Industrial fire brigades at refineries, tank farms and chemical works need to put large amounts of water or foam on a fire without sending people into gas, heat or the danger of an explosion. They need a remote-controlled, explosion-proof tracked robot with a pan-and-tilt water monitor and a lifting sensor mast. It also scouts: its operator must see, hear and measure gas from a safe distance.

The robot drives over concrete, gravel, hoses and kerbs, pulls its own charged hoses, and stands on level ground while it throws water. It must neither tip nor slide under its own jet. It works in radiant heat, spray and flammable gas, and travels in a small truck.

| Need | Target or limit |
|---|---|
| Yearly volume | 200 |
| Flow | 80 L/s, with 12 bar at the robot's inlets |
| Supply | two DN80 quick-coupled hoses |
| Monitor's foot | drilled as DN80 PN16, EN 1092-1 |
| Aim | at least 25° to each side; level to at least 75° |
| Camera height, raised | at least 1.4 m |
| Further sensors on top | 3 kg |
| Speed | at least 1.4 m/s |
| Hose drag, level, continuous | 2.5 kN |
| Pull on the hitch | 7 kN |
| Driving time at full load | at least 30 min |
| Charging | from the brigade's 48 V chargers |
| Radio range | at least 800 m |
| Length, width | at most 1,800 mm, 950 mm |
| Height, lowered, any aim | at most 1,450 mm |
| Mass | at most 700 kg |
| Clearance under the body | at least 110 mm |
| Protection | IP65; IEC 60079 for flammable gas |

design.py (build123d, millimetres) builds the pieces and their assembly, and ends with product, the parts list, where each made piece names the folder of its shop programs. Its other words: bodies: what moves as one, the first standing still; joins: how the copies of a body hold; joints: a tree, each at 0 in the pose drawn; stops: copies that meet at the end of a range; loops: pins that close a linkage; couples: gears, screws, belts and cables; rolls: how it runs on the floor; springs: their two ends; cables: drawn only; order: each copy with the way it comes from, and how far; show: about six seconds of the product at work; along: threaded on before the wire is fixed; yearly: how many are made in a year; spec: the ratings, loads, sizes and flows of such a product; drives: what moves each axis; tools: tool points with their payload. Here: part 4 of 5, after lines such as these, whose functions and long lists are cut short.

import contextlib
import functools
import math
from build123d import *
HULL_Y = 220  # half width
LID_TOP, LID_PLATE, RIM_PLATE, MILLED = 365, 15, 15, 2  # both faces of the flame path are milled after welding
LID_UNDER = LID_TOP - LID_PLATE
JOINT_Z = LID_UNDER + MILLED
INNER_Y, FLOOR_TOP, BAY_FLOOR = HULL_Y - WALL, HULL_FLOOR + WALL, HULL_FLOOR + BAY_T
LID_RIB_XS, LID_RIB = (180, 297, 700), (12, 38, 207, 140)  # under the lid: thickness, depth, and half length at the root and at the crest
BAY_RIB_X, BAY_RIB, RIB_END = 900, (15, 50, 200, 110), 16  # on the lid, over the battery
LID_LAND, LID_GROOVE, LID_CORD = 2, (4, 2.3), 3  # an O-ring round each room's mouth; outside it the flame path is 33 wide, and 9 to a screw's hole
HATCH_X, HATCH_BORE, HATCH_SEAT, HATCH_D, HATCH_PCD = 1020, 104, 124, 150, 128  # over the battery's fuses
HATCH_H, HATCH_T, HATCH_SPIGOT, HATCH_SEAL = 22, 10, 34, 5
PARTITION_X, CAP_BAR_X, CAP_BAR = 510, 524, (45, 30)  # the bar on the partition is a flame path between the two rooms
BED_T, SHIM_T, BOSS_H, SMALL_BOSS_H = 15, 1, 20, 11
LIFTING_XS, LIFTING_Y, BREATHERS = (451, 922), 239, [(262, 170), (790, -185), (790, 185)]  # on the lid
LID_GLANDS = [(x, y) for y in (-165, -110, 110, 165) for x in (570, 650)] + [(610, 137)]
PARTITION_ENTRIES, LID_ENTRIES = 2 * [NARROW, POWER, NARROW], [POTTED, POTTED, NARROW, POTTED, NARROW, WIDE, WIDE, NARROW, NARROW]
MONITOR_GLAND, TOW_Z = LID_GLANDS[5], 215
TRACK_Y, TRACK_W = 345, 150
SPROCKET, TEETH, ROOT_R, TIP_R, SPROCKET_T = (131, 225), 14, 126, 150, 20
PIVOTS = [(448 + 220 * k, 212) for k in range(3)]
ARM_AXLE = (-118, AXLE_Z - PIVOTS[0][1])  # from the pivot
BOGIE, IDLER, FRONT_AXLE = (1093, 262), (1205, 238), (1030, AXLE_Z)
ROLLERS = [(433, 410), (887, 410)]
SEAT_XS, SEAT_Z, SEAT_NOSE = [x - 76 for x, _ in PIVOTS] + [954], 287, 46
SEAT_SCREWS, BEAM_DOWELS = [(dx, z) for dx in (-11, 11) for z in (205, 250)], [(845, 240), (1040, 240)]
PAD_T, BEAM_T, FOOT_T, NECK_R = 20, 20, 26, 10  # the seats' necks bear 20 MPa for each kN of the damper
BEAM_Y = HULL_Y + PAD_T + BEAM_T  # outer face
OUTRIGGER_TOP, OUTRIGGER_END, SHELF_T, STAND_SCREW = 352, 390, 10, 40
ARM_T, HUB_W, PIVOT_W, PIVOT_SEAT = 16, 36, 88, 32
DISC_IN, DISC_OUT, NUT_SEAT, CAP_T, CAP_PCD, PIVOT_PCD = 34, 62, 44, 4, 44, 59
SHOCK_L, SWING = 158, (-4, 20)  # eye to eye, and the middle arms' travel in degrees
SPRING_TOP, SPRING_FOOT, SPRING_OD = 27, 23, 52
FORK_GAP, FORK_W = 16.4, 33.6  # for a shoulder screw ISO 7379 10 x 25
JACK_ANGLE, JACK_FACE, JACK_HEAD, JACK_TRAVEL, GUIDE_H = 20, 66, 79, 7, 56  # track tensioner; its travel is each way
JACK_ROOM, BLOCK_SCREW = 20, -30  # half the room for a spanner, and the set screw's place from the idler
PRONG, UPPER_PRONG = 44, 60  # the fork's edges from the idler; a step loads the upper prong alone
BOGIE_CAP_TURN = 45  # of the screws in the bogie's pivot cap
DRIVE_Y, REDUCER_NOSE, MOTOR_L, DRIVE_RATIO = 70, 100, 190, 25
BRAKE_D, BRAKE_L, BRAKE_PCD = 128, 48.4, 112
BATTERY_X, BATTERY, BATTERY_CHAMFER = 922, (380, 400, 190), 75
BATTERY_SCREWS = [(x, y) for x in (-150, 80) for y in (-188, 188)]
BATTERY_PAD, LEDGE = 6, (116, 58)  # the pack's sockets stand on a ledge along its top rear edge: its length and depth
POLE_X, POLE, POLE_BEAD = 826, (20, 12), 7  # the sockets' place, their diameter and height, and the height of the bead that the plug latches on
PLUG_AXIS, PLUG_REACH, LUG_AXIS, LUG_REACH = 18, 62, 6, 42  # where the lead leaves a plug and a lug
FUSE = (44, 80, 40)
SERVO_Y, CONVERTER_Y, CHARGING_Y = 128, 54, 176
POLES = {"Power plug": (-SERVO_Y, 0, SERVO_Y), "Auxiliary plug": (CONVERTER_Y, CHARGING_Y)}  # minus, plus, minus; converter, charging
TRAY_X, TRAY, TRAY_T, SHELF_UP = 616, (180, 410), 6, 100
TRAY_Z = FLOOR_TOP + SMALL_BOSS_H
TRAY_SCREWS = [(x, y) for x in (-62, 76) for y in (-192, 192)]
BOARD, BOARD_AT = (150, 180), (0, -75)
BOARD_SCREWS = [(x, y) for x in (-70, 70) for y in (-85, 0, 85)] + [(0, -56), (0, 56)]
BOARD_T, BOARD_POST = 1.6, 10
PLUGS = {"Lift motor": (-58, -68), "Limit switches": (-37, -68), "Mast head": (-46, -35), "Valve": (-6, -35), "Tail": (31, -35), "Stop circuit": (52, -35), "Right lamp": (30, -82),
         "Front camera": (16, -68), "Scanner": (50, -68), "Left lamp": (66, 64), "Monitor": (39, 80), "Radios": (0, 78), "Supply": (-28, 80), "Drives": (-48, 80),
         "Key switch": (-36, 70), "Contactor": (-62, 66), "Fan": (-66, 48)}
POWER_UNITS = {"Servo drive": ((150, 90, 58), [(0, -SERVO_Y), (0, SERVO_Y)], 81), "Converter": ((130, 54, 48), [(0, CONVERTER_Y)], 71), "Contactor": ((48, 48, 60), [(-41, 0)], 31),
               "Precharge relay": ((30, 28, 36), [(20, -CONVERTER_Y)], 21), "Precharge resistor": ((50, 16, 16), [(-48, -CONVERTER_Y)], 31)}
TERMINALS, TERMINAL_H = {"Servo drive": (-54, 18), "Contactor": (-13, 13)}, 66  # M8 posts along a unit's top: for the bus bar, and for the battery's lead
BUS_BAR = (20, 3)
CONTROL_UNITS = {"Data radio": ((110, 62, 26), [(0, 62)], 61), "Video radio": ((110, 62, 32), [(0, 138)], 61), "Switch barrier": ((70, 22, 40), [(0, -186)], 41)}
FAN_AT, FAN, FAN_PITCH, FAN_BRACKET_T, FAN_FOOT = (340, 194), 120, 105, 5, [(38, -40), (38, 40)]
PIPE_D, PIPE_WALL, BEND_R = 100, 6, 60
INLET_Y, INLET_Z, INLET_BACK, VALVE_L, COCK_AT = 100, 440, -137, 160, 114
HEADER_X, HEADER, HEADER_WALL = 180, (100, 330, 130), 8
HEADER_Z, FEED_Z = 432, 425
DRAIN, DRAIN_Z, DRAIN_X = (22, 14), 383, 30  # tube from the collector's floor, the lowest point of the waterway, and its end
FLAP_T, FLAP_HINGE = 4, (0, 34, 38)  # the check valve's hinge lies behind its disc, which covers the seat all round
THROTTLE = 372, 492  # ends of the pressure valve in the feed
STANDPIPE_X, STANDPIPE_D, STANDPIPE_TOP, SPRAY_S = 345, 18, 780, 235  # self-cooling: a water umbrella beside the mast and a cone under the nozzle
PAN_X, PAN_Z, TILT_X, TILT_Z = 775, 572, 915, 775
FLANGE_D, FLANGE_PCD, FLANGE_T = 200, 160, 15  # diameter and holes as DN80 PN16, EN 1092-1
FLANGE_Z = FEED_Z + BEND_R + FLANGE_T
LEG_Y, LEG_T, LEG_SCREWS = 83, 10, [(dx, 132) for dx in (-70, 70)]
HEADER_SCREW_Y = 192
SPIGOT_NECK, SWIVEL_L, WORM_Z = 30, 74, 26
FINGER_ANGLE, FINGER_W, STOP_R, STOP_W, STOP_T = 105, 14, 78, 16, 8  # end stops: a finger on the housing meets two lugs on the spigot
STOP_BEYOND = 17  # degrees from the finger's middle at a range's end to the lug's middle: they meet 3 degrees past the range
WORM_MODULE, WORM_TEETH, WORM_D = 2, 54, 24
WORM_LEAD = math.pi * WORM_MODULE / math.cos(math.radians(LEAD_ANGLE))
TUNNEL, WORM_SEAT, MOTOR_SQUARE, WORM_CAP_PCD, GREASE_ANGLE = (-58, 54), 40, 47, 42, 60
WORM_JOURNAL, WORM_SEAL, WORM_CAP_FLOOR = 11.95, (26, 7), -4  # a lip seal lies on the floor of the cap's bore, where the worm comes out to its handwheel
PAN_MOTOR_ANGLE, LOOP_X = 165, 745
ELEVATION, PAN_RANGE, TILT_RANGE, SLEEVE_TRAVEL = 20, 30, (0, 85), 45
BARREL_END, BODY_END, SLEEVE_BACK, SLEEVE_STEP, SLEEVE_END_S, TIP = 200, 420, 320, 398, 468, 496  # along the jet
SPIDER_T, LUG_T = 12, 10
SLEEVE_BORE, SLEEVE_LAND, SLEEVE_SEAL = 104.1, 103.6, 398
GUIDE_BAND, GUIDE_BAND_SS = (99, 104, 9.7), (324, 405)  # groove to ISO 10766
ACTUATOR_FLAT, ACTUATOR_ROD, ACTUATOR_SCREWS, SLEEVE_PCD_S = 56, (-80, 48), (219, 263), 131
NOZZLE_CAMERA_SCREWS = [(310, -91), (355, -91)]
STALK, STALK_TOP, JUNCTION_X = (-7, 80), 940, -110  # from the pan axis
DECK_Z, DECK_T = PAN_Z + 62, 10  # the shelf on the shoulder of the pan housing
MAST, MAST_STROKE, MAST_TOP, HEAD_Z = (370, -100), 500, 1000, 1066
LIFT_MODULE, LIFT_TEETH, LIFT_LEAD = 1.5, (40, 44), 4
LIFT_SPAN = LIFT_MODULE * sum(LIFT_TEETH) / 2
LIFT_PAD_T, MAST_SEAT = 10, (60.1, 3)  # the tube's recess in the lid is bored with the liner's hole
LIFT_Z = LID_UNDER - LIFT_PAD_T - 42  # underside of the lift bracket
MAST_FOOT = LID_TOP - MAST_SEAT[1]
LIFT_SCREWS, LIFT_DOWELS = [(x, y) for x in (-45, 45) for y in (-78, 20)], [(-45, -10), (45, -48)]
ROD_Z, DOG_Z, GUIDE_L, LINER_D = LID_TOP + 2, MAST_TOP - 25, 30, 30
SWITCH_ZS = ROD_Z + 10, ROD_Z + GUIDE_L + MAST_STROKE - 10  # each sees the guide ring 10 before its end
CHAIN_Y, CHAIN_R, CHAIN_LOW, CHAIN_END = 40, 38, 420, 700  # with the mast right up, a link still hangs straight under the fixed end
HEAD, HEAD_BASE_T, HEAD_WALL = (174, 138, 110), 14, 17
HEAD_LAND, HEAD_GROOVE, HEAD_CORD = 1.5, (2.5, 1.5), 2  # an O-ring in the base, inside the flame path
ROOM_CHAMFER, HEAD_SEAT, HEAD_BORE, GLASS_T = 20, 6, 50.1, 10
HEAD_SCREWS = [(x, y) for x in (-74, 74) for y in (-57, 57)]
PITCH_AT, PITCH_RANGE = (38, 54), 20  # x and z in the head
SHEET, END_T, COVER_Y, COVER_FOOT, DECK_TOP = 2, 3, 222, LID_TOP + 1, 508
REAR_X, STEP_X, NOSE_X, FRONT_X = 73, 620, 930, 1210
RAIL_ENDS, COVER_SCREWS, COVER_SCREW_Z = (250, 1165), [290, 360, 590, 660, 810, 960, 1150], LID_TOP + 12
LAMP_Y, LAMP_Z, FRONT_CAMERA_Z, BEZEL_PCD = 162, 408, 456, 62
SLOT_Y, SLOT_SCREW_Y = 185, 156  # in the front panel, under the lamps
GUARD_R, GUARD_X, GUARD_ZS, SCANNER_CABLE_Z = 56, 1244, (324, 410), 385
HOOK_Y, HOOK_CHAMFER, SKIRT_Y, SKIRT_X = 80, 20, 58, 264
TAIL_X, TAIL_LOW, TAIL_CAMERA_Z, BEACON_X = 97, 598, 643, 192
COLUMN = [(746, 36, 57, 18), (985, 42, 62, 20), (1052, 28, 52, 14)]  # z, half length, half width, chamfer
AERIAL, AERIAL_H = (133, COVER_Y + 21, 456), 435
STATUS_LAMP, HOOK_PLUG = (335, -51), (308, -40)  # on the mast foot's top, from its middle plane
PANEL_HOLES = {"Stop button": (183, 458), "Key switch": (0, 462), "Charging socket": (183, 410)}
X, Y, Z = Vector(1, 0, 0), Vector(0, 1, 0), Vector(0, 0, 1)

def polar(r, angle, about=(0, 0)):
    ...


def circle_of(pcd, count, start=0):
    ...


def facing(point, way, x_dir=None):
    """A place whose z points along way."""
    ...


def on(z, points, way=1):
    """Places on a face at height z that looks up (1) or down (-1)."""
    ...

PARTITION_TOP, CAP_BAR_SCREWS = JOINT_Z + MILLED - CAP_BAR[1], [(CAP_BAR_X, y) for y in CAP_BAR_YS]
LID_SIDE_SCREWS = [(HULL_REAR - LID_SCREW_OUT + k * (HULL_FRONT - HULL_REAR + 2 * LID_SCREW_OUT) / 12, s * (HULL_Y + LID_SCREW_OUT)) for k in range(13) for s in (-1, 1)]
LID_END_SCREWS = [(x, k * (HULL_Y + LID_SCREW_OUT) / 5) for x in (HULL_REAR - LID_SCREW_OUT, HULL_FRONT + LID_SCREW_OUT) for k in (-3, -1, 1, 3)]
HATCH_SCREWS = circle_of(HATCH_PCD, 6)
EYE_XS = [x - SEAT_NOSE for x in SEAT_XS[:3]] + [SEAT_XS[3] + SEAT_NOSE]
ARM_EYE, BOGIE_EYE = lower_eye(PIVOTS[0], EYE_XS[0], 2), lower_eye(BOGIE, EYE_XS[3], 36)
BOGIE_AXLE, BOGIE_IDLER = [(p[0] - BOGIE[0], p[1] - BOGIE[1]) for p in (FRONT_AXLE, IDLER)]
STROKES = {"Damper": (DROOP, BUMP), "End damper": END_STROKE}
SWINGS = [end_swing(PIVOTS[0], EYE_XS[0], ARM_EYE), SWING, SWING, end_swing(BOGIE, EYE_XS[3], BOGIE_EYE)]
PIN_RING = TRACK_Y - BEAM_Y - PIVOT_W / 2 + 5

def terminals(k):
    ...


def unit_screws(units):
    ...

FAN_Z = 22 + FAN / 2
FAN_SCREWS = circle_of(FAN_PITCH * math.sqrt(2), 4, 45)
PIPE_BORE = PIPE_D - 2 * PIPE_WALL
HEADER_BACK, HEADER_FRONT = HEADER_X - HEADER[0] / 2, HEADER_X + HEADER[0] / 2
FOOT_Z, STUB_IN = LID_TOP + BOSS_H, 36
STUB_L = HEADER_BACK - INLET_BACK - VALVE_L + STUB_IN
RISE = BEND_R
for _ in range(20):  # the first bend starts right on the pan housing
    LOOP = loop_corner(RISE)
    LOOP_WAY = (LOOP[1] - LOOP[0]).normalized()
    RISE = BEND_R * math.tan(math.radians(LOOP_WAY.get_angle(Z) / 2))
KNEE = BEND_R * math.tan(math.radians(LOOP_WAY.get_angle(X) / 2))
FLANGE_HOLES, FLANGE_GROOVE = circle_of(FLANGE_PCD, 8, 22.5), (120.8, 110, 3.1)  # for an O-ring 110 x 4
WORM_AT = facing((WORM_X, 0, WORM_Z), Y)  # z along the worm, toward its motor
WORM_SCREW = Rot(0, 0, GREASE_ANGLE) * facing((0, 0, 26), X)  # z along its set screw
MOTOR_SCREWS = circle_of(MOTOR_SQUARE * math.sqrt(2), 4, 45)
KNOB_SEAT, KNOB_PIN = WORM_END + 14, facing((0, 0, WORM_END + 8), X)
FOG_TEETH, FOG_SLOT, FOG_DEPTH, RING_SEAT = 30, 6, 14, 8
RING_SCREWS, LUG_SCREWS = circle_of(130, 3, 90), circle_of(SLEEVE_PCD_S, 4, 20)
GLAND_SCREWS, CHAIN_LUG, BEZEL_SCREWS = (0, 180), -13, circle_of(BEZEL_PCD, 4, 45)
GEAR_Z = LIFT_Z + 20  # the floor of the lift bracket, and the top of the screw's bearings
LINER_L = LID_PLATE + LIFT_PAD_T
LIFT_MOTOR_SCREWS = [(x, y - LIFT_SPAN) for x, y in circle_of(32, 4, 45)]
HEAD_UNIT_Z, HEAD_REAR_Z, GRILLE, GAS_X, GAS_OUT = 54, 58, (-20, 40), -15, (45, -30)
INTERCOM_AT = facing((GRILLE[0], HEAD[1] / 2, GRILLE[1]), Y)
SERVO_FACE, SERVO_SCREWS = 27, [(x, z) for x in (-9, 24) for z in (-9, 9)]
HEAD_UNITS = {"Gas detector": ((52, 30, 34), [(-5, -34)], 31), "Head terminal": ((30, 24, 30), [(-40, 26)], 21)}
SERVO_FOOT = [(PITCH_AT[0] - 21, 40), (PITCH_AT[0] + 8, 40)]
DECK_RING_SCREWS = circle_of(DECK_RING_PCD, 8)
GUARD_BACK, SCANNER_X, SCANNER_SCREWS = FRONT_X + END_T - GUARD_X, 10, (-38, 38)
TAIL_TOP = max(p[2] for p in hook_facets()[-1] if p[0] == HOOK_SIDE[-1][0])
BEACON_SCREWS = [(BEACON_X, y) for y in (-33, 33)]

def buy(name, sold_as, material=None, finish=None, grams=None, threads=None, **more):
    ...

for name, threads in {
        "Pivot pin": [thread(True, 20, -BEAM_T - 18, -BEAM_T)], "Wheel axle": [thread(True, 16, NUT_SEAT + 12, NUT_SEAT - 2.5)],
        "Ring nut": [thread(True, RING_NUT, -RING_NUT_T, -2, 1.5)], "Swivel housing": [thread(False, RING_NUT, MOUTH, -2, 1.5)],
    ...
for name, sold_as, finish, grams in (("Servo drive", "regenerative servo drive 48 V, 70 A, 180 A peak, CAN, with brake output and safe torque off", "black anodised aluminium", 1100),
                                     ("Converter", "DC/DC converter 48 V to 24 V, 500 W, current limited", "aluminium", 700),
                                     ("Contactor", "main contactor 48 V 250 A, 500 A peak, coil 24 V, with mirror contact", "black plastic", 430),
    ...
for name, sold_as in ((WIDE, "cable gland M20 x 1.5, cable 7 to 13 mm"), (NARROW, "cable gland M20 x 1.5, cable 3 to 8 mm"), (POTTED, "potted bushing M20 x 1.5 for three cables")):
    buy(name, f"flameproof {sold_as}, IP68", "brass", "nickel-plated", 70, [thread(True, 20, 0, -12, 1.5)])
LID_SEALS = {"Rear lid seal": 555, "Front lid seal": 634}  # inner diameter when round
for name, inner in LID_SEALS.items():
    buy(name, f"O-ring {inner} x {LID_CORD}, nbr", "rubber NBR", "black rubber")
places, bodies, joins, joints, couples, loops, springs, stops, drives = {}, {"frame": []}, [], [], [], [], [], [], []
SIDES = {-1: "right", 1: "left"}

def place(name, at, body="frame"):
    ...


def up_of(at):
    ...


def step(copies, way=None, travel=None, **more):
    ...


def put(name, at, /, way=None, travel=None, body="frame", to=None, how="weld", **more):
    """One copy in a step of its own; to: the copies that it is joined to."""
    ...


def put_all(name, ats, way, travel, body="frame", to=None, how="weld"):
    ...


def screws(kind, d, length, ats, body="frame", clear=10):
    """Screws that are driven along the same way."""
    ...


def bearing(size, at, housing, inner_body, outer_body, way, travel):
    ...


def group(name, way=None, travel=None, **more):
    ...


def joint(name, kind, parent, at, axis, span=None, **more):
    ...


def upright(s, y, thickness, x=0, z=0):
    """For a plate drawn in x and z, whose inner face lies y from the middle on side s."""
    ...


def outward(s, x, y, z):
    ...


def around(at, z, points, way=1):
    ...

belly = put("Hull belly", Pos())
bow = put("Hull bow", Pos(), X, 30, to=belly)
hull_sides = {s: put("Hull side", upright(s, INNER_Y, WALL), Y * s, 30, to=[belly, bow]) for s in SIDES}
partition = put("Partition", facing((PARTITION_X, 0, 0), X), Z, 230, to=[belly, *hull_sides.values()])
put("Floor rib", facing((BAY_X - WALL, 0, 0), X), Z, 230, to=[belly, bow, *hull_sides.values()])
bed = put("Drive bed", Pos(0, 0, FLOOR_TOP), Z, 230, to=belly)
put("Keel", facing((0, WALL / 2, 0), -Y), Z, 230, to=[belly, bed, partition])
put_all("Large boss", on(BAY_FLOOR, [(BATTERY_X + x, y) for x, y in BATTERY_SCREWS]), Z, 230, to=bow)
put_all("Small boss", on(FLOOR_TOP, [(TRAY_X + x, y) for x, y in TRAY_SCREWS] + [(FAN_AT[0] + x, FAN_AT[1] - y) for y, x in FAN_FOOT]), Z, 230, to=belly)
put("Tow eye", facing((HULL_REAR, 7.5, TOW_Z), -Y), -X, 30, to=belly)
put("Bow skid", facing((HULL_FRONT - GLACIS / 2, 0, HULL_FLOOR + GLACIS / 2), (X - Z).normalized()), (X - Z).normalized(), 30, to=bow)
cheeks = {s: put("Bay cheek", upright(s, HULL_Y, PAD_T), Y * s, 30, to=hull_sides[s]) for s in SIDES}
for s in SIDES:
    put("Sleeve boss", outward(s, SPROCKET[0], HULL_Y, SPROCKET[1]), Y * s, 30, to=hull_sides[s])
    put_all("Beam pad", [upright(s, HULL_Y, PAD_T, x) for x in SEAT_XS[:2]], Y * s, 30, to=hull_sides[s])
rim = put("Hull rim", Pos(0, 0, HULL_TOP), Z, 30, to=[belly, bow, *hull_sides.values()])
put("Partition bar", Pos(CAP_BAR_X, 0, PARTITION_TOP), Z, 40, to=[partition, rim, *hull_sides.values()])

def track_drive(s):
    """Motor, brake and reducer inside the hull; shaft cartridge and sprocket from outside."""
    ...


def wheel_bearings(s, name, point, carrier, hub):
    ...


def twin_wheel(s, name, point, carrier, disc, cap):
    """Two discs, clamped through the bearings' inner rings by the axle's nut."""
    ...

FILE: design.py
def station(s, k):
    """Arm k with its wheel, damper and seat; the last is the front bogie, which carries the idler too."""
    front, out, kind = k == 3, Y * s, "End damper" if k in (0, 3) else "Damper"
    pivot, axle, eye = (BOGIE, BOGIE_AXLE, BOGIE_EYE) if front else (PIVOTS[k], ARM_AXLE, ARM_EYE)
    arm, wheel, damper, rod = (f"{SIDES[s]} {what} {k + 1}" for what in ("arm", "wheel", "damper", "damper rod"))
    at, axle = outward(s, pivot[0], TRACK_Y, pivot[1]), (pivot[0] + axle[0], pivot[1] + axle[1])
    top, low = Vector(EYE_XS[k], s * TRACK_Y, SEAT_Z), Vector(pivot[0] + eye[0], s * TRACK_Y, pivot[1] + eye[1])
    lean = (top - low).normalized()
    damper_at = facing(top, lean, out.cross(lean))
    joint(arm, "hinge", "frame", at.position, Y, SWINGS[k])
    with group(f"{SIDES[s]} station {k + 1}", out, 130):
        casting = put("Front bogie" if front else "Trailing arm", facing(at.position, -Y), body=arm)
        for way in (1, -1):
            put("Pivot bush", at * facing((0, 0, way * PIVOT_SEAT), Z * way), out * way, 40, arm, casting, "press")
        wheel_bearings(s, wheel, axle, arm, casting)
        if front:
            idler, jack = f"{SIDES[s]} idler", Vector(1, 0, 0).rotate(Axis.Y, -JACK_ANGLE)
            block_at = facing((IDLER[0], s * TRACK_Y, IDLER[1]), out, jack)
            with group(f"{SIDES[s]} tensioner", jack, 120):
                wheel_bearings(s, idler, IDLER, arm, put("Idler block", block_at, body=arm))
                put("Thin nut M10", block_at * facing((-JACK_FACE, 0, 0), -X), -jack, 10, arm)
                screws("Hexagon", 10, 30, [block_at * facing((-JACK_HEAD, 0, 0), -X)], arm)
            across = jack.cross(Y)  # the jack screw's head and lock nut lie outside the idler's discs, the set screw between them
            screws("Set", 6, 16, [facing(block_at.position + jack * BLOCK_SCREW + across * PRONG, across)], arm)
        spring_at = damper_at * Pos(0, 0, SPRING_FOOT - SHOCK_L)
        *_, spring = step([place(f"{kind} body", damper_at, damper), place(f"{kind} rod", damper_at, rod), place(f"{kind} spring", spring_at, damper)], lean, 40)
        put("Shoulder screw", facing(low + out * FORK_W / 2, out), out, 45, rod)
        seat_at = Pos(SEAT_XS[k], s * BEAM_Y, SEAT_Z) * Rot(0, 0, 0 if front else 180)
        put("Shock seat left" if (s > 0) == front else "Shock seat right", seat_at, Z, 130)
        put("Shoulder screw", facing(top + out * FORK_W / 2, out), out, 45)
        twin_wheel(s, wheel, axle, arm, "Road wheel", "Wheel cap")
        if front:
            twin_wheel(s, idler, IDLER, arm, "Idler wheel", "Wheel cap")
    screws("Cap", 8, 60, [outward(s, SEAT_XS[k] + dx, BEAM_Y + FOOT_T, z) for dx, z in SEAT_SCREWS], clear=100)
    put("Pivot washer", at * Pos(0, 0, PIVOT_SEAT + 2.1), out, 20)
    screws("Button", 8, 16, [at * Pos(0, 0, PIVOT_SEAT + 2.1 + END_T)])
    put("Pivot cap", cap_at := at * Pos(0, 0, PIVOT_W / 2) * Rot(0, 0, BOGIE_CAP_TURN * front), out, 10, arm)
    screws("Countersunk", 5, 12, around(cap_at, 5, circle_of(PIVOT_PCD, 4)), arm)
    joint(damper, "hinge", "frame", top, Y)
    joint(rod, "slide", damper, low, lean, (-STROKES[kind][0], STROKES[kind][1]))
    loops.append({"between": [rod, arm], "at": list(low), "axis": [0, 1, 0]})
    springs.append({"copy": spring, "from": [damper, list(top - lean * SPRING_TOP)], "to": [rod, list(low + lean * SPRING_FOOT)]})


sprockets = {s: track_drive(s) for s in SIDES}
for s in SIDES:
    put_all("Dowel 10x35", [outward(s, x, HULL_Y, z) for x, z in BEAM_DOWELS], Y * s, 40, to=cheeks[s], how="press")
    with group(f"{SIDES[s]} beam", Y * s, 60):
        beam = put("Side beam", upright(s, BEAM_Y - BEAM_T, BEAM_T))
        for x, _ in ROLLERS:
            outrigger = put("Outrigger", outward(s, x, BEAM_Y, OUTRIGGER_TOP - 35), Y * s, 20, to=beam)
            put("Outrigger cap", outward(s, x, OUTRIGGER_END, OUTRIGGER_TOP - 35), Y * s, 20, to=outrigger)
            put("Roller shelf", Pos(x, s * TRACK_Y, OUTRIGGER_TOP), Z, 20, to=outrigger)
        put_all("Pivot pin", [outward(s, x, BEAM_Y, z) for x, z in PIVOTS + [BOGIE]], Y * s, 50)
        put_all("Ring seal 41x3", [outward(s, x, BEAM_Y + PIN_RING, z) for x, z in PIVOTS + [BOGIE]], Y * s, 80)
        put_all("Nut M20", [facing((x, s * (BEAM_Y - BEAM_T), z), -Y * s) for x, z in PIVOTS + [BOGIE]], -Y * s, 25)
    for k in range(4):
        station(s, k)
    for k, (x, z) in enumerate(ROLLERS):
        with group(roller := f"{SIDES[s]} roller {k + 1}", Z, 30):
            wheel_bearings(s, roller, (x, z), "frame", put("Roller stand", facing((x, s * TRACK_Y, z), -Y)))
            twin_wheel(s, roller, (x, z), "frame", "Return roller", "Roller cap")
        screws("Cap", 8, 20, on(OUTRIGGER_TOP + SHELF_T + 10, [(x + way * STAND_SCREW, s * TRACK_Y) for way in (-1, 1)]), clear=70)
    put("Track", facing((0, s * TRACK_Y, 0), -Y), in_place="wound")  # an endless belt, levered on with the idler drawn back and the return rollers off; it is drawn standing still


# ---- Fan, battery and the two trays
def cased_units(units, at, body="frame"):
    for name, (_, ats, _) in units.items():
        put_all(name, [at * Pos(*p) for p in ats], Z, 20, body)
    screws("Cap", 4, 10, around(at, 4, unit_screws(units)), body, clear=70)


fan_at = facing((*FAN_AT, TRAY_Z), Z, -Y)
with group("fan unit", Z, 220):
    put("Fan bracket", fan_at)
    put("Fan", fan_face := fan_at * facing((FAN_BRACKET_T, 0, FAN_Z), X), -Y, 40)
    screws("Cap", 4, 30, around(fan_face, 25, FAN_SCREWS))
screws("Cap", 6, 12, around(fan_at, FAN_BRACKET_T, FAN_FOOT), clear=200)
put_all("Battery pad", on(BAY_FLOOR, [(BATTERY_X + x, 0) for x, _ in BATTERY_SCREWS[::2]]), Z, 230, to=bow, how="glue")
battery = put("Battery", battery_at := Pos(BATTERY_X, 0, BAY_FLOOR + BOSS_H), Z, 230)
screws("Cap", 10, 20, around(battery_at, 8, BATTERY_SCREWS), clear=190)
power_at, control_at = Pos(TRAY_X, 0, TRAY_Z + TRAY_T), Pos(TRAY_X, 0, TRAY_Z + 2 * TRAY_T + SHELF_UP)
with group("power tray", path=[[0, 0, 85], [22, 0, 0], [0, 0, 135]]):
    put("Power tray", power_at * Pos(0, 0, -TRAY_T))
    cased_units(POWER_UNITS, power_at)
    put("Bus bar", power_at * Pos(terminals(0)[0][0], 0, TERMINAL_H), Z, 10)
    put_all("Cable lug", around(power_at, TERMINAL_H, terminals(1)), Z, 10)
    screws("Cap", 8, 12, around(power_at, TERMINAL_H + BUS_BAR[1], terminals(0) + terminals(1)))
put_all("Tray post", around(power_at, 0, TRAY_SCREWS), Z, 220)
with group("control tray", path=[[0, 0, 5], [22, 0, 0], [0, 0, 115]]):
    put("Control tray", control_at * Pos(0, 0, -TRAY_T))
    cased_units(CONTROL_UNITS, control_at)
    put_all("Board post", around(control_at * Pos(*BOARD_AT), 0, BOARD_SCREWS), Z, 15)
    put("Controller board", board_at := control_at * Pos(*BOARD_AT, BOARD_POST), Z, 30)
    screws("Cap", 3, 6, around(board_at, BOARD_T, BOARD_SCREWS))
screws("Cap", 6, 16, around(control_at, 0, TRAY_SCREWS), clear=90)
PACK_TOP = BAY_FLOOR + BATTERY_PAD + BATTERY[2]
for name, ys in POLES.items():  # their leads were screwed to the power tray on the bench; the sockets are dead until the fuse goes in
    put_all(name, on(PACK_TOP - LEDGE[1], [(POLE_X, y) for y in ys]), Z, 70, to=battery, how="snap")

# ---- The mast is built on the lid
mast_at, pinion_at = Pos(*MAST), Pos(MAST[0], MAST[1] - LIFT_SPAN)
PIPE_FEET = [(PAN_X + dx, s * y) for dx, y in LEG_SCREWS for s in SIDES] + [(HEADER_X, s * HEADER_SCREW_Y) for s in SIDES]
with group("lid", Z, 200):
    lid = put("Lid", Pos(0, 0, LID_UNDER))
    put_all("Cover rail", [Pos(0, s * (COVER_Y - SHEET - 5), LID_TOP) for s in SIDES], Z, 20, to=lid)
    put_all("Large boss", on(LID_TOP, PIPE_FEET), Z, 20, to=lid)
    put_all("Lid rib", [facing((x + LID_RIB[0] / 2, 0, LID_UNDER), -X) for x in LID_RIB_XS], -Z, 20, to=lid)
    put("Bay rib", facing((BAY_RIB_X - BAY_RIB[0] / 2, 0, LID_TOP), X), Z, 20, to=lid)
    put("Hatch ring", Pos(HATCH_X, 0, LID_TOP), Z, 30, to=lid)
    put_all("Lifting eye", [upright(s, LIFTING_Y, 10, x, LID_TOP) for x in LIFTING_XS for s in SIDES], Z, 20, to=lid)
    lift_pad = put("Lift pad", mast_at * Pos(0, 0, LID_UNDER - LIFT_PAD_T), -Z, 20, to=lid)
    mast_tube = put("Mast tube", mast_at * Pos(0, 0, MAST_FOOT), Z, 20, to=lid)
    chain_bracket = put("Chain bracket", mast_at * Pos(0, 0, CHAIN_END), (-0.7, 0.7, 0), 30, to=mast_tube)
    put("Cable bush", mast_at * Pos(-2 * CHAIN_R, CHAIN_Y, CHAIN_END + END_T), Z, 10, to=chain_bracket, how="glue")
    with group("screw liner", -Z, 35):
        liner = put("Screw liner", mast_at * Pos(0, 0, LID_TOP - LINER_L), to=lid, how="press")
        put("Screw seal", mast_at * Pos(0, 0, LID_TOP - 4), Z, 10, to=liner, how="press")
    step([place(name, at) for name, at in zip(LID_ENTRIES, on(LID_TOP, LID_GLANDS))], Z, 30)
    put_all("Breather", on(LID_TOP, BREATHERS), Z, 30)
    with group("mast rod", Z, 720):
        rod = put("Mast rod", mast_at * Pos(0, 0, ROD_Z), body="mast")
        put("Rod plug", mast_at * Pos(0, 0, HEAD_Z), Z, 30, "mast", rod)
        put("Guide ring", mast_at * Pos(0, 0, ROD_Z), -Z, 40, "mast")
        step([place("Lift nut", mast_at * Pos(0, 0, ROD_Z), "mast"), place("Lift screw", mast_at * Pos(0, 0, GEAR_Z), "lift screw")], -Z, 570)
        for way in (1, -1):
            screws("Set", 5, 8, [mast_at * facing((23.8 * way, 0, ROD_Z + 15), X * way)], "mast")
    gland = put("Mast gland", mast_at * Pos(0, 0, MAST_TOP), Z, 135)
    put("Mast wiper", mast_at * Pos(0, 0, MAST_TOP), Z, 70, to=gland, how="press")
    for a in GLAND_SCREWS:
        screws("Set", 6, 5, [mast_at * facing((*polar(29.85, a), DOG_Z), (*polar(1, a), 0))])
    put("Dog screw", mast_at * facing((0, -30, DOG_Z), -Y), -Y, 20)
    put_all("Limit switch", [mast_at * facing((0, -30, z), -Y) for z in SWITCH_ZS], -Y, 15)
    put("Lift gear", mast_at * Pos(0, 0, GEAR_Z), -Z, 55, "lift screw")
    screws("Set", 4, 6, [mast_at * facing((0, 11, GEAR_Z + 6), Y)], "lift screw")
    put_all("Dowel 5x20", around(mast_at, LID_UNDER, LIFT_DOWELS, -1), -Z, 25, to=lift_pad, how="press")
    with group("lift drive", -Z, 60):
        bracket = put("Lift bracket", mast_at * Pos(0, 0, LIFT_Z))
        for z in (GEAR_Z - 16, GEAR_Z - 8):
            bearing("6001", mast_at * Pos(0, 0, z), bracket, "lift screw", "frame", Z, 45)
        motor_at = pinion_at * facing((0, 0, LIFT_Z + 15), -Z, -Y)
        lift_motor = step([place("Lift motor", motor_at), place("Lift motor shaft", motor_at, "lift pinion")], -Z, 50)
        screws("Button", 4, 10, around(mast_at, GEAR_Z, LIFT_MOTOR_SCREWS), clear=20)
        put("Lift pinion", pinion_at * Pos(0, 0, GEAR_Z), Z, 30, "lift pinion")
        screws("Set", 4, 8, [pinion_at * facing((0, -11, GEAR_Z + 6), -Y)], "lift pinion")
    screws("Cap", 6, 50, around(mast_at, LIFT_Z, LIFT_SCREWS, -1))
    put("Screw lock nut", mast_at * facing((0, 0, GEAR_Z - 16), -Z), -Z, 20, "lift screw")
    # The drag chain rolls as the mast rises; it is drawn as two rigid halves
    step([place("Chain fixed", mast_at * Pos(-2 * CHAIN_R, CHAIN_Y, CHAIN_LOW)), place("Chain moving", mast_at * Pos(0, CHAIN_Y, CHAIN_LOW), "mast")], Y, 50)
    screws("Cap", 4, 12, around(mast_at, CHAIN_END + END_T, [(-2 * CHAIN_R, CHAIN_Y + CHAIN_LUG)]))
    for name in LID_SEALS:  # grease keeps them in their grooves
        put(name, Pos(0, 0, JOINT_Z + LID_GROOVE[1] / 2), -Z, 170)
# The lid is laid on in a non-setting, rust-inhibiting grease, and opens without power. With the nose off, the hatch gives the fuses, which are drawn first.
# A key reaches the screws at the lid's sides, a spanner those at its ends, and a long key those over the partition, through the plugged holes in the rear deck.
# It then lifts off by its eyes with all that it carries.
put_all("Button screw M12x25", on(LID_TOP, LID_SIDE_SCREWS), Z, 35)
screws("Hexagon", 12, 25, on(LID_TOP, LID_END_SCREWS))
screws("Cap", 10, 25, on(LID_TOP, CAP_BAR_SCREWS))
put("Main fuse", Pos(HATCH_X, 0, PACK_TOP - FUSE[2]), Z, 90, to=battery, how="snap")
with group("hatch", Z, 45):
    put("Hatch cover", hatch_at := Pos(HATCH_X, 0, LID_TOP + HATCH_H))
    put("Ring seal 99x3", hatch_at * Pos(0, 0, -HATCH_SEAL), -Z, 35)
screws("Cap", 8, 20, around(hatch_at, HATCH_T, HATCH_SCREWS))
joint("mast", "slide", "frame", (*MAST, HEAD_Z), Z, (0, MAST_STROKE))
joint("lift screw", "hinge", "frame", (*MAST, GEAR_Z), Z)
joint("lift pinion", "hinge", "frame", (pinion_at * Pos(0, 0, GEAR_Z)).position, Z)
couples += [{"follows": "lift screw", "drive": "mast", "ratio": -360 / LIFT_LEAD, "between": ["Lift screw-1", "Lift nut-1"], "unit": True},
            {"follows": "lift pinion", "drive": "lift screw", "ratio": -LIFT_TEETH[1] / LIFT_TEETH[0], "between": ["Lift pinion-1", "Lift gear-1"]}]
stops += [{"joint": "mast", "at": end, "between": ["Mast rod-1", "Dog screw-1"]} for end in (0, MAST_STROKE)]
drives.append({"joint": "mast", "by": lift_motor, "rated": 400, "peak": 580, "speed": 25})


# ---- Pipework, outside the flameproof hull
def turning(start, heading, toward):
    return facing(start, heading.cross(toward).normalized(), heading)


with group("pipework", Z, 700):
    collector = put("Collector", Pos(HEADER_X, 0, HEADER_Z))
    for s in SIDES:
        cap = put("Collector cap", outward(s, HEADER_X, HEADER[1] / 2, HEADER_Z), Y * s, 20, to=collector)
        put("Collector lug", facing((HEADER_X, s * (HEADER[1] / 2 + 6), FOOT_Z), Z, X * s), Y * s, 20, to=cap)
        put("Inlet stub", facing((HEADER_BACK, s * INLET_Y, INLET_Z), -X), -X, 20, to=collector)
    feed = put("Feed pipe", facing((HEADER_FRONT, 0, FEED_Z), X), X, 20, to=collector)
    put("Drain pipe", facing((HEADER_BACK, 0, DRAIN_Z), -X), -X, 20, to=collector)
    put("Standpipe", Pos(STANDPIPE_X, 0, FEED_Z + PIPE_BORE / 2), Z, 20, to=feed)
    throttle = put("Pressure valve", facing((THROTTLE[0], 0, FEED_Z), X), X, 20, to=feed)
    spool = put("Feed spool", facing((THROTTLE[1], 0, FEED_Z), X), X, 20, to=throttle)
    elbow = put("Elbow", turning((PAN_X - BEND_R, 0, FEED_Z), X, Z), X, 20, to=spool)
    flange = put("Feed flange", Pos(PAN_X, 0, FLANGE_Z - FLANGE_T), Z, 20, to=elbow)
    for s in SIDES:
        put("Monitor leg", facing((PAN_X, s * LEG_Y, FOOT_Z), Z, Y * s), Y * s, 40, to=flange)
screws("Cap", 10, 25, on(FOOT_Z + LEG_T, PIPE_FEET), clear=100)
put("Drain valve", facing((DRAIN_X, 0, DRAIN_Z), -X), -X, 25)
for s in SIDES:
    valve_at, check_at = facing((INLET_BACK, s * INLET_Y, INLET_Z), X, Y * s), facing((INLET_BACK, s * INLET_Y, INLET_Z), X, Y)
    put("Ring seal 84x3", facing((HEADER_BACK - STUB_L + 30, s * INLET_Y, INLET_Z), X), -X, 40)
    put("Valve body", valve_at, -X, 50)
    step([place("Check seat", check_at), place("Check flap", check_at, flap := f"{SIDES[s]} flap")], -X, 50)
    with group(f"{SIDES[s]} hose coupling", -X, 35):
        step([place("Hose coupling", valve_at), place("Release ring", valve_at)])
        put("Ring seal 84x3", valve_at * Pos(0, 0, 2), X, 30)
    put("Bleed cock", valve_at * facing((53, 0, COCK_AT), X), Y * s, 20)
    joint(flap, "hinge", "frame", (check_at * Pos(*FLAP_HINGE)).position, -Y, (0, 65), holds_by="load")


# ---- Covers, each welded up and fitted out before it is lowered on
def flanged_unit(name, at, body="frame", screw=8):
    step([place(name, at, body), place(name + " lens", at * Pos(0, 0, 5), body)], up_of(at), 70)
    screws("Button", 3, screw, around(at, 4, BEZEL_SCREWS), body)


with group("middle cover", Z, 180):
    deck = put("Monitor deck", Pos())
    put("Deck step", facing((STEP_X, 0, 0), X), -X, 20, to=deck)
    put_all("Weld nut", around(ring_at := Pos(PAN_X, 0, DECK_TOP), -SHEET, DECK_RING_SCREWS, -1), -Z, 20, to=deck)
    put("Deck ring", ring_at, Z, 10)
    screws("Button", 4, 10, around(ring_at, SHEET, DECK_RING_SCREWS))
    put("Deck grommet", Pos(*MONITOR_GLAND, DECK_TOP), Z, 10)
with group("front cover", Z, 200):
    nose = put("Nose", Pos())
    hump = put("Nose hump", Pos(), Z, 20, to=nose)
    panel = put("Front panel", facing((FRONT_X, 0, 0), X), X, 20, to=[nose, hump])
    put("Hump visor", facing((FRONT_X + END_T, 0, 0), X), X, 20, to=panel)
    put("Cable bush", facing((FRONT_X, 0, SCANNER_CABLE_Z), -X), -X, 10, to=panel, how="glue")
    guard = put("Scanner guard", Pos(GUARD_X, 0, GUARD_ZS[0]), X, 20, to=panel)
    put("Guard roof", Pos(GUARD_X, 0, GUARD_ZS[1]), X, 100, to=guard)
    put("Guard floor", Pos(GUARD_X, 0, GUARD_ZS[0] - END_T), -Z, 20, to=guard)
    put("Scanner", scanner_at := Pos(GUARD_X + SCANNER_X, 0, GUARD_ZS[0] - END_T), -Z, 90)
    screws("Button", 3, 8, around(scanner_at, -5, [(0, y) for y in SCANNER_SCREWS], -1))
    for name, y, z in (("Headlamp", -LAMP_Y, LAMP_Z), ("Headlamp", LAMP_Y, LAMP_Z), ("Camera", 0, FRONT_CAMERA_Z)):
        flanged_unit(name, facing((FRONT_X + END_T, y, z), X))
    screws("Button", 3, 8, [facing((FRONT_X + END_T, s * SLOT_SCREW_Y, COVER_FOOT), X) for s in SIDES])
hook_at = Pos(0, MAST[1])
with group("rear cover", Z, 720):
    deck = put("Rear deck", Pos())
    put("Rear panel", facing((REAR_X - END_T, 0, 0), X), -X, 20, to=deck)
    for s in SIDES:
        put("Aerial bracket", facing((AERIAL[0], s * COVER_Y, AERIAL[2]), -Z, Y * s), Y * s, 20, to=deck)
    skirts = put_all("Skirt side", [hook_at * upright(s, SKIRT_Y - SHEET, SHEET) for s in SIDES], Z, 20, to=deck)
    put("Skirt back", hook_at * facing((SKIRT_X, 0, 0), X), -X, 60, to=skirts)
    back = put("Hook back", hook_at, Z, 260, to=deck)
    hook_sides = [put(f"Hook side {side}", hook_at, Y * s, 40, to=[back, deck]) for s, side in SIDES.items()]
    tail = put("Tail hood", hook_at, -X, 40, to=hook_sides)
    put_all("Weld nut", around(hook_at, TAIL_TOP - SHEET, BEACON_SCREWS, -1), -Z, 125, to=tail)
    put("Tail floor", hook_at * Pos(0, 0, TAIL_LOW), -X, 140, to=tail)
    put("Tail panel", hook_at * facing((TAIL_X - END_T, 0, 0), X), -X, 20, to=tail)
    below = [back, back]
    for name in ("Column half", "Column cone"):
        first = put(name, mast_at, Z, 20, to=below[0])
        below = [first, put(name, mast_at * Rot(0, 0, 180), -Y, 80, to=[below[1], first])]
    put("Status lamp", lamp_at := hook_at * Pos(*STATUS_LAMP, COLUMN[0][0]), Z, 20)
    put("Thin nut M8", lamp_at * facing((0, 0, -SHEET), -Z, Y), path=[[0, 0, -20], [0, 40, 0], [0, 0, -380]])
    put("Hook plug", hook_at * Pos(*HOOK_PLUG, COLUMN[0][0]), Z, 10)
    flanged_unit("Camera", hook_at * facing((TAIL_X - END_T, 0, TAIL_CAMERA_Z), -X))
    step([place(name, hook_at * Pos(BEACON_X, 0, TAIL_TOP)) for name in ("Beacon", "Beacon dome")], Z, 20)
    screws("Button", 4, 12, around(hook_at, TAIL_TOP + 6, BEACON_SCREWS))
    put_all("Aerial", on(AERIAL[2], [(AERIAL[0], s * AERIAL[1]) for s in SIDES]), Z, 25)
    put_all("Thin nut M12", on(AERIAL[2] - END_T, [(AERIAL[0], s * AERIAL[1]) for s in SIDES], -1), -Z, 30)
    for s in SIDES:
        put("Aerial grommet", outward(s, AERIAL[0], COVER_Y, AERIAL[2] - 40), Y * s, 10)
    for name, (y, z) in PANEL_HOLES.items():
        put(name, facing((REAR_X - END_T, y, z), -X), -X, 55)
        put("Panel nut", facing((REAR_X, y, z), X), X, 50)
for s in SIDES:
    screws("Button", 6, 10, [outward(s, x, COVER_Y, COVER_SCREW_Z) for x in COVER_SCREWS])
put_all("Access plug", on(DECK_TOP, CAP_BAR_SCREWS), Z, 10)
put("Umbrella spray", Pos(STANDPIPE_X, 0, STANDPIPE_TOP), Z, 20)

# ---- Sensor head
head_at = mast_at * Pos(0, 0, HEAD_Z + HEAD_BASE_T)
pitch_at = head_at * facing((PITCH_AT[0], 0, PITCH_AT[1]), Y, -X)
with group("head base", Z, 20):
    put("Head base", mast_at * Pos(0, 0, HEAD_Z), body="mast")
    put("Gas arrester", head_at * facing((*GAS_OUT, -HEAD_BASE_T), -Z), -Z, 20, "mast")
put("Small gland", head_at * Pos(0, CHAIN_Y), Z, 20, "mast")
screws("Cap", 6, 20, around(head_at, 0, circle_of(20, 3)), "mast")
screws("Cap", 4, 20, around(head_at, 0, [(0, CHAIN_Y + CHAIN_LUG)]), "mast")
cased_units(HEAD_UNITS, head_at, "mast")

put("Pitch bracket", head_at * facing((PITCH_AT[0], SERVO_FACE - SHEET, 0), Z, Y), Z, 20, "mast")
screws("Cap", 4, 8, around(head_at, SHEET, SERVO_FOOT), "mast")
pitch_motor = step([place("Pitch motor", pitch_at * Pos(0, 0, SERVO_FACE), "mast"), place("Pitch motor shaft", pitch_at * Pos(0, 0, SERVO_FACE), "camera pitch")], Y, 30)
screws("Cap", 3, 6, around(pitch_at, SERVO_FACE - SHEET, SERVO_SCREWS, -1), "mast")
with group("pitch camera", -Y, 30):
    put("Thermal camera", pitch_at * Pos(0, 0, 10) * Rot(0, 0, 180), body="camera pitch")
    put("Pitch hub", pitch_at * Pos(0, 0, 10), Y, 10, "camera pitch")
    screws("Cap", 3, 8, around(pitch_at, 14, [(0, -12), (0, 12)]), "camera pitch")
screws("Set", 4, 5, [pitch_at * facing((7.5, 0, 18.5), X)], "camera pitch")
put("Head seal", head_at * Pos(0, 0, -HEAD_GROOVE[1] / 2), Z, 90, "mast")
with group("head shell", Z, 130):
    put("Sensor head", head_at, body="mast")
    side = head_at * facing((0, -HEAD[1] / 2, HEAD_UNIT_Z), -Y)
    put("Intercom", head_at * INTERCOM_AT, Y, 20, "mast")
    put("Gas arrester", side * Pos(GAS_X, 0), -Y, 20, "mast")
    with group("window", X, 20):
        window_at = head_at * facing((HEAD[0] / 2, 0, PITCH_AT[1]), X)
        put("Window glass", window_at * Pos(0, 0, -HEAD_WALL), -X, 15, "mast", put("Window bezel", window_at, body="mast"), "glue")
    screws("Button", 3, 10, around(window_at, 4, BEZEL_SCREWS), "mast")
screws("Cap", 6, 20, around(head_at, HEAD_SEAT - HEAD_BASE_T, HEAD_SCREWS, -1), "mast")
flanged_unit("Camera", head_at * facing((-HEAD[0] / 2, 0, HEAD_REAR_Z), -X), "mast", 10)
joint("camera pitch", "hinge", "mast", pitch_at.position, -Y, (-PITCH_RANGE, PITCH_RANGE))
drives.append({"joint": "camera pitch", "by": pitch_motor, "rated": 1, "peak": 2, "speed": 60})

# ---- Monitor
JET = X.rotate(Axis.Y, -ELEVATION)
pan_at, tilt_at = Pos(PAN_X, 0, PAN_Z) * Rot(0, 0, PAN_MOTOR_ANGLE), facing((TILT_X, -BEND_R - SPIGOT_NECK, TILT_Z), -Y, -X)
jet_at = facing((TILT_X, 0, TILT_Z), JET, Y)


def swivel_cartridge(at, spigot, housing, body, turns):
    """Bearings, worm wheel and seal on a spigot that belongs to body. The housing is warmed to take them.
    turns: how far the finger goes each way about the spigot."""
    way = up_of(at)
    for angle in (turns[0] - STOP_BEYOND, turns[1] + STOP_BEYOND):
        put("Stop lug", lug_at := at * Rot(0, 0, FINGER_ANGLE + angle) * Pos(0, 0, -SPIGOT_NECK), Plane(lug_at).x_dir, 20, body, spigot)
    put("Ring nut", at, way, 85, "pan")  # waits on the neck until the spigot is home
    joins.append([bearing("90x115", at, housing, body, "pan", way, 80)[0], spigot, "press"])
    put("Key 6x6x20", key_at := at * facing((-41.5, 0, WORM_Z), -X, Z), up_of(key_at), 15, body)
    wheel = put("Worm wheel", at * Rot(0, 0, 180), way, 70, body)
    joins.append([bearing("90x115", at * Pos(0, 0, 39), housing, body, "pan", way, 40)[0], spigot, "press"])
    put("Shaft circlip", at * Pos(0, 0, 52), way, 30, body, spigot, "snap")
    put("Ring seal 83x3", at * Pos(0, 0, 64), way, 15, body)
    return wheel


def worm_drive(axis, at, housing, wheel, hand):
    name, shaft_at = f"{axis.lower()} worm", at * WORM_AT
    way = up_of(shaft_at)
    worm = put("Worm", shaft_at, way, 160, name, lead=WORM_LEAD, at=list(shaft_at.position))
    for z, side in ((WORM_SEAT - 9, way), (-WORM_SEAT, -way)):
        joins.append([bearing("6002", shaft_at * Pos(0, 0, z), housing, name, "pan", side, 75)[0], worm, "press"])
    motor = step([place(f"{axis} motor", shaft_at * Pos(0, 0, TUNNEL[1]), "pan"), place(f"{axis} motor shaft", shaft_at * Pos(0, 0, TUNNEL[1]) * Rot(0, 0, GREASE_ANGLE), name)], way, 45)
    screws("Cap", 5, 16, around(shaft_at, TUNNEL[1] + 8, MOTOR_SCREWS), "pan", clear=180)
    screws("Set", 5, 6, [shaft_at * WORM_SCREW * Pos(0, 0, 9)], name, clear=120)
    screws("Set", 8, 8, [shaft_at * WORM_SCREW * Pos(0, 0, 26)], "pan", clear=100)  # plugs the grease hole
    cap_at = shaft_at * facing((0, 0, TUNNEL[0]), -Z)
    put("Worm shim", shaft_at * facing((0, 0, -WORM_SEAT), -Z), -way, 70, "pan")
    with group(f"{name} cap", -way, 70):
        put("Worm seal", cap_at * Pos(0, 0, WORM_CAP_FLOOR - WORM_SEAL[1]), way, 20, "pan", put("Worm cap", cap_at, body="pan"), "press")
    screws("Cap", 4, 12, around(cap_at, 6, circle_of(WORM_CAP_PCD, 3)), "pan")
    put("Handwheel", shaft_at * facing((0, 0, KNOB_SEAT), -Z), -way, 25, name)
    put("Spring pin", pin_at := shaft_at * KNOB_PIN, up_of(pin_at), 25, name, worm, "press")
    joint(name, "hinge", "pan", shaft_at.position, way)
    couples.append({"follows": name, "drive": axis.lower(), "ratio": hand * WORM_TEETH, "between": [worm, wheel]})
    return motor


joint("pan", "hinge", "frame", pan_at.position, Z, (-PAN_RANGE, PAN_RANGE))
joint("tilt", "hinge", "pan", tilt_at.position, -Y, [a - ELEVATION for a in TILT_RANGE])
joint("sleeve", "slide", "tilt", (jet_at * Pos(0, 0, SLEEVE_STEP)).position, JET, (-SLEEVE_TRAVEL, 0))
put("Ring seal 110x4", Pos(PAN_X, 0, FLANGE_Z - 1.55), Z, 20)
with group("monitor", Z, 60):
    last = pan_housing = put("Swivel housing", pan_at, body="pan")
    shelf = put("Monitor shelf", Pos(PAN_X, 0, DECK_Z), Z, 20, "pan", pan_housing)
    for name, start, heading, toward in (("Lower bend", LOOP[0] - Z * RISE, Z, LOOP_WAY), ("Upper bend", LOOP[1] - LOOP_WAY * KNEE, LOOP_WAY, X), ("Elbow", LOOP[2] - X * BEND_R, X, Y)):
        last = put(name, turning(start, heading, toward), heading, 20, "pan", last)
    tilt_housing = put("Swivel housing", tilt_at, Y, 20, "pan", last)
    put("Camera stalk", Pos(PAN_X + STALK[0], STALK[1], DECK_Z + DECK_T), Z, 20, "pan", shelf)
    put("Small gland", facing((PAN_X + STALK[0], STALK[1], DECK_Z), -Z), -Z, 80, "pan")
    put("Junction box", box_at := Pos(PAN_X + JUNCTION_X, 8, DECK_Z + DECK_T), Z, 20, "pan")
    step([place("Cap screw M5x20", at, "pan") for at in around(box_at, -DECK_T, [(0, -26), (0, 26)], -1)], path=[[0, 0, -22], [-90, 0, 0]])
    put("Aiming camera", Pos(PAN_X + STALK[0], STALK[1], STALK_TOP), Z, 25, "pan")
    with group("barrel", Y, 95):
        elbow = put("Elbow", turning((TILT_X, -BEND_R, TILT_Z), Y, JET), body="tilt")
        put("Barrel", jet_at, JET, 20, "tilt", elbow)
        tilt_wheel = swivel_cartridge(tilt_at, put("Swivel spigot", tilt_at, -Y, 20, "tilt", elbow), tilt_housing, "tilt", [ELEVATION - a for a in TILT_RANGE[::-1]])
    tilt_motor = worm_drive("Tilt", tilt_at, tilt_housing, tilt_wheel, -1)
    with group("monitor base", -Z, 95):
        riser = put("Riser", Pos(PAN_X, 0, FLANGE_Z + FLANGE_T))
        put("Monitor flange", Pos(PAN_X, 0, FLANGE_Z), -Z, 20, to=riser)
        pan_wheel = swivel_cartridge(pan_at, put("Swivel spigot", pan_at, Z, 20, to=riser), pan_housing, "frame", (-PAN_RANGE, PAN_RANGE))
    pan_motor = worm_drive("Pan", pan_at, pan_housing, pan_wheel, 1)
buy("Hexagon screw M16x30", "ISO4017 M16x30")
for x, y in FLANGE_HOLES:  # they come in from the side, under the pan housing
    aside = [math.copysign(150, x), 0, 0] if abs(x) > abs(y) else [0, math.copysign(220, y), 0]
    put("Hexagon screw M16x30", Pos(PAN_X + x, y, FLANGE_Z + FLANGE_T), path=[[0, 0, 32], aside])
put("Ring seal 95x3", jet_at * Pos(0, 0, BARREL_END - 31), JET, 45, "tilt")
with group("baffle", JET, 35):
    put("Nozzle spider", jet_at * Pos(0, 0, BARREL_END), body="tilt")
    put("Baffle stem", jet_at, JET, 35, "tilt")
    put("Lock nut M12", jet_at * facing((0, 0, BARREL_END), -Z), -JET, 30, "tilt")
nozzle = put("Nozzle body", jet_at, JET, 300, "tilt")  # the spider's back is faced down until the body comes tight with its flat to the right
for s in GUIDE_BAND_SS:  # they are split, and spring into their grooves
    put("Guide band", jet_at * Pos(0, 0, s + 0.1), JET, BODY_END + 10 - s, "tilt", nozzle, "snap")
put("Ring seal 99x3", jet_at * Pos(0, 0, SLEEVE_SEAL), JET, 40, "tilt")
put("Baffle", jet_at, JET, 30, "tilt")
put("Cooling spray", spray_at := jet_at * facing((0, -58, SPRAY_S), -Y), up_of(spray_at), 20, "tilt")  # wets the nose, the lamps and the tracks' front
with group("actuator", -Y, 30):
    put("Actuator plate", jet_at * facing((-ACTUATOR_FLAT, 0, 0), -X, Z), body="tilt")
    put("Nozzle camera", jet_at, -Y, 20, "tilt")
    screws("Cap", 5, 12, [jet_at * facing((-ACTUATOR_FLAT, t, s), X) for s, t in NOZZLE_CAMERA_SCREWS], "tilt")
actuator = step([place("Actuator case", jet_at, "tilt"), place("Actuator rod", jet_at * Pos(*ACTUATOR_ROD), "sleeve")], -Y, 30)
screws("Cap", 6, 40, [jet_at * facing((-ACTUATOR_FLAT - 32, 0, s), -X) for s in ACTUATOR_SCREWS], "tilt", clear=40)
with group("pattern sleeve", JET, 130):
    put("Pattern sleeve", jet_at, body="sleeve")
    put("Sleeve lug", jet_at * Pos(0, 0, SLEEVE_STEP - LUG_T), -JET, 45, "sleeve")
    screws("Button", 5, 20, around(jet_at, SLEEVE_STEP - LUG_T, LUG_SCREWS, -1), "sleeve")
    put("Tooth ring", jet_at * Pos(0, 0, SLEEVE_END_S), JET, 15, "sleeve")
    screws("Cap", 5, 16, around(jet_at, SLEEVE_END_S + RING_SEAT, RING_SCREWS), "sleeve", clear=25)
screws("Cap", 8, 20, around(jet_at, SLEEVE_STEP, [ACTUATOR_ROD]), "sleeve")
stops += [{"joint": "sleeve", "at": end, "between": actuator} for end in (-SLEEVE_TRAVEL, 0)]
drives += [{"joint": "pan", "by": pan_motor, "rated": 85, "peak": 120, "speed": 24}, {"joint": "tilt", "by": tilt_motor, "rated": 85, "peak": 120, "speed": 10},
           {"joint": "sleeve", "by": actuator, "rated": 500, "peak": 750, "speed": 10}]


# ---------------------------------------------------------------- Cables but for those on the monitor
# 48 V rail: battery (15 cells in series, 100 Ah, 360 A peak) > 250 A fuse > plug > contactor, in 35 mm2 > bus bar > both servo drives; each returns to a plug of its own, in 25 mm2.
#   The pack's three fuses (250, 25 and 15 A) lie in one pull-out under the hatch. With it drawn the sockets are dead, and the plugs go on from above once the pack is in.
#   Precharge: a relay feeds the bus bar from the 15 A outlet through 47 ohm. The contactor closes when both drives report 46 V, after 1.5 s; its mirror contact tells of a weld.
#   Each drive feeds its track motor (70 A, 180 A peak) through three cores of 10 mm2, reads its encoder, and feeds its 24 V brake (1.25 A) from its own brake output.
#   The charging socket (54.6 V, 20 A) goes to the battery's charging port, behind the 25 A fuse, which is dead until a charger is plugged in.
# 24 V rail: 15 A fuse > converter (21 A), which the key switch enables > controller board. All its loads at once, at their ratings, take 17 A.
#   Each lead that leaves the board has its own fuse in a holder (1 A; valve 2 A, pan 7 A) or hangs on a short-proof bridge. Microcontroller, radios and contactor run on while a fuse clears,
#   and a dead branch takes its spur off the CAN bus.
#   A relay feeds the pressure valve (1 A), the pan motor's own driver (4.5 A) and four H-bridges for the tilt and lift motors, the nozzle actuator (2.4 A each, 3.4 A peak)
#   and the camera pitch motor (1 A); their encoders report over CAN.
#   Without 24 V or the encoder's messages the valve's spring runs it back to a stop that passes a third of the flow, which the robot bears at any angle.
#   Five low-side switches work the headlamps (0.8 A), the beacon, the fan and the coils of contactor and precharge relay. Cameras, scanner, gas detector and radios draw 1.6 A in all.
#   The limit switches of the mast, behind their barrier, the mirror contact and the state of the stop button are inputs.
#   Each of the six cameras has its own video line to the radio, and the intercom a line each way.
# 5 V rail: the board's regulator (0.5 A), for the microcontroller and the CAN transceiver.
# The stop button's contact feeds the coils of the contactor and both relays, and enables the servo drives: it cuts every motor, both brakes fall in and the valve runs back.
# Each cable that goes through the lid has a spare loop below it, so that the lid can be raised and the plugs drawn; the loops are left out

cables = []


def lead(d, *corners, bend=3.4, in_chain=()):
    """A cable from corner to corner, rounded to so many diameters, or to the drag chain's bend. A body's name among the corners holds for those after it."""
    body, points = "frame", []
    for corner in corners:
        body, points = (corner, points) if isinstance(corner, str) else (body, points + [(body, Vector(corner))])
    ways = [(b - a).normalized() for (_, a), (_, b) in zip(points, points[1:])]
    through = [(*points[0], ways[0])]
    for (body, point), before, after in zip(points[1:], ways, ways[1:]):
        reach = (CHAIN_R - 2 if point in in_chain else bend * d) * math.tan(math.radians(before.get_angle(after) / 2))
        through += [(body, point - before * reach, before), (body, point + after * reach, after)]
    through.append((*points[-1], ways[-1]))
    cables.append({"d": d, "finish": "black rubber", "through": [[body, [round(v, 2) for v in point], [round(v, 4) for v in way]] for body, point, way in through]})


def plug(name, z):
    """Out of a socket on the board, and up to z."""
    socket = (board_at * Pos(*PLUGS[name], BOARD_T)).position
    return socket, (socket.X, socket.Y, z)


def riser(gland, low, high, dx=0, dy=0):
    """Up through a gland in the lid."""
    return [(LID_GLANDS[gland][0] + dx, LID_GLANDS[gland][1] + dy, z) for z in (low, high)]


def in_head(*corners):
    return ["mast"] + [c if isinstance(c, str) else (head_at * Pos(*c)).position for c in corners]


def on_jet(y, up, along):
    return (jet_at * Pos(y, up, along)).position


def from_pack(y, x):
    """Out of a plug on the battery, and back to x."""
    return [(along, y, PACK_TOP - LEDGE[1] + PLUG_AXIS) for along in (POLE_X - PLUG_REACH, x)]


DRIVE_BACK, DROP_X, POST_TOP = TRAY_X - 75, 719, TRAY_Z + TRAY_T + TERMINAL_H  # the leads drop between the pack and the trays
for x, y in terminals(1):  # plus to the contactor, and a return from each drive
    lead(10 if y else 11, *from_pack(y, DROP_X), (DROP_X, y, POST_TOP + LUG_AXIS), (TRAY_X + x + LUG_REACH, y, POST_TOP + LUG_AXIS))
lead(7, *from_pack(CONVERTER_Y, DROP_X), (DROP_X, CONVERTER_Y, 240), (665, CONVERTER_Y, 240), (665, CONVERTER_Y, 203))  # converter, plus and minus
lead(3, (644, 27, 178), (644, -40, 178))  # precharge: from the converter's plus terminal to the relay, the resistor and the bus bar
lead(3, (621, -CONVERTER_Y, 167), (593, -CONVERTER_Y, 167))
lead(3, (547, -CONVERTER_Y, 171), (547, -CONVERTER_Y, 226), (557, -8, 226))
lead(3, (599, -16, 178), (628, -16, 178), (628, -40, 178))  # the precharge relay's coil
for s in SIDES:
    for a, b in ((-4, -4), (-4, 4), (4, -4), (4, 4)):  # the motor's three cores, and its encoder
        lead(7, (DRIVE_BACK, s * (150 + a), 185 + b), (274 + b, s * (150 + a), 185 + b), (274 + b, s * (150 + a), 292 + a), (274 + b, s * (DRIVE_Y + 28), 292 + a))
    lead(6, (DRIVE_BACK, s * 105, 185), (SPROCKET[0] + REDUCER_NOSE + MOTOR_L + BRAKE_L, s * 105, 185))  # brake
    lead(6, (AERIAL[0], s * AERIAL[1], AERIAL[2] - 14), (AERIAL[0], s * AERIAL[1], 416), (AERIAL[0], s * 200, 416), (260, s * 200, 432), (545, s * 200, 432),
         *(riser(4, 432, 293) if s > 0 else [*riser(0, 432, 325, 3), (592, -130, 325), (592, 45, 325), (592, 45, 287)]))  # aerial to its radio
lead(8, *from_pack(CHARGING_Y, 680), *riser(6, 306, 418), (500, 183, 410), (REAR_X + 39, 183, 410))  # charging
lead(7, (600, 72, 203), (600, 72, 240), (539, 72, 240), (539, 72, 312), *plug("Supply", 312)[::-1])  # 24 V, and the key switch's pair
lead(4, *plug("Drives", 297), (542, 38, 297), (542, 38, 238), (590, -96.5, 238), (590, -96.5, 213))  # CAN and enable
lead(4, (612, 96.5, 213), (612, 96.5, 242), (612, -96.5, 242), (612, -96.5, 213))
lead(4, *plug("Contactor", 289), (535, 28, 289), (535, 28, 190), (551, 16, 190))  # both coils, and the mirror contact
lead(4, *plug("Radios", 305), (614, 50, 305), (614, 50, 287))
lead(4, (630, 93, 275), (630, 107, 275))
lead(6, *plug("Fan", 322), (552, 120, 322), (545, 170, 305), (440, 170, 305), (440, 176, 262), (FAN_AT[0] + FAN / 2, 176, 262))
lead(6, *plug("Lift motor", 301), (534, -170, 305), (455, -170, 305), (455, -163, 222), (MAST[0] + 20.5, MAST[1] - LIFT_SPAN, 222))
lead(4, *plug("Limit switches", 297), (598, -158, 297), (598, -175, 297))  # to the barrier, and from it to the switches
lead(4, (581, -186, 296), (567, -186, 296), *riser(0, 318, 412, -3), (CAP_BAR_X, -182, 406), (470, -172, 400), (MAST[0], -172, SWITCH_ZS[0]), (MAST[0], MAST[1] - 47, SWITCH_ZS[0]))
lead(6, *plug("Valve", 326), *riser(8, 326, 448), (THROTTLE[1] - 10, 137, 448))
lead(4, (MAST[0], MAST[1] - 41, SWITCH_ZS[0] + 4), (MAST[0], MAST[1] - 41, SWITCH_ZS[1] - 4))
lead(6, *plug("Tail", 440), (600, -138, 440), (298, -150, 440), (295, MAST[1], 520), (295, MAST[1], TAIL_CAMERA_Z), (TAIL_X + 43, MAST[1], TAIL_CAMERA_Z))
lead(4, (TAIL_X + 43, MAST[1], 658), (BEACON_X, MAST[1], 658), (BEACON_X, MAST[1], TAIL_TOP))
lead(3, (TAIL_X + 43, -118, 655), (250, -118, 655), (300, -160, 690), *[(lamp_at * Pos(0, 0, z)).position for z in (-46, -16)])  # status lamp
STOP, KEY = PANEL_HOLES["Stop button"], PANEL_HOLES["Key switch"]
lead(5, *plug("Stop circuit", 303), *riser(3, 320, 483, 3), (560, -10, 484), (470, 100, 484), (300, *STOP), (REAR_X + 39, *STOP))
lead(4, (104, STOP[0] - 6, STOP[1] + 8), (104, 152, 495), (104, 30, 495), (104, KEY[0] + 6, KEY[1] + 8))
lead(5, *plug("Right lamp", 298), *riser(1, 325, LAMP_Z, 0, -3.2), (FRONT_X - 42, -168.2, LAMP_Z))
lead(6, *plug("Left lamp", 330), (682, 140, 330), *riser(7, 330, LAMP_Z), (FRONT_X - 42, 165, LAMP_Z))
lead(5, *plug("Front camera", 298), *riser(1, 325, 430, -2.8, 1.6), (1000, -160, 430), (1100, 0, FRONT_CAMERA_Z), (FRONT_X - 43, 0, FRONT_CAMERA_Z))
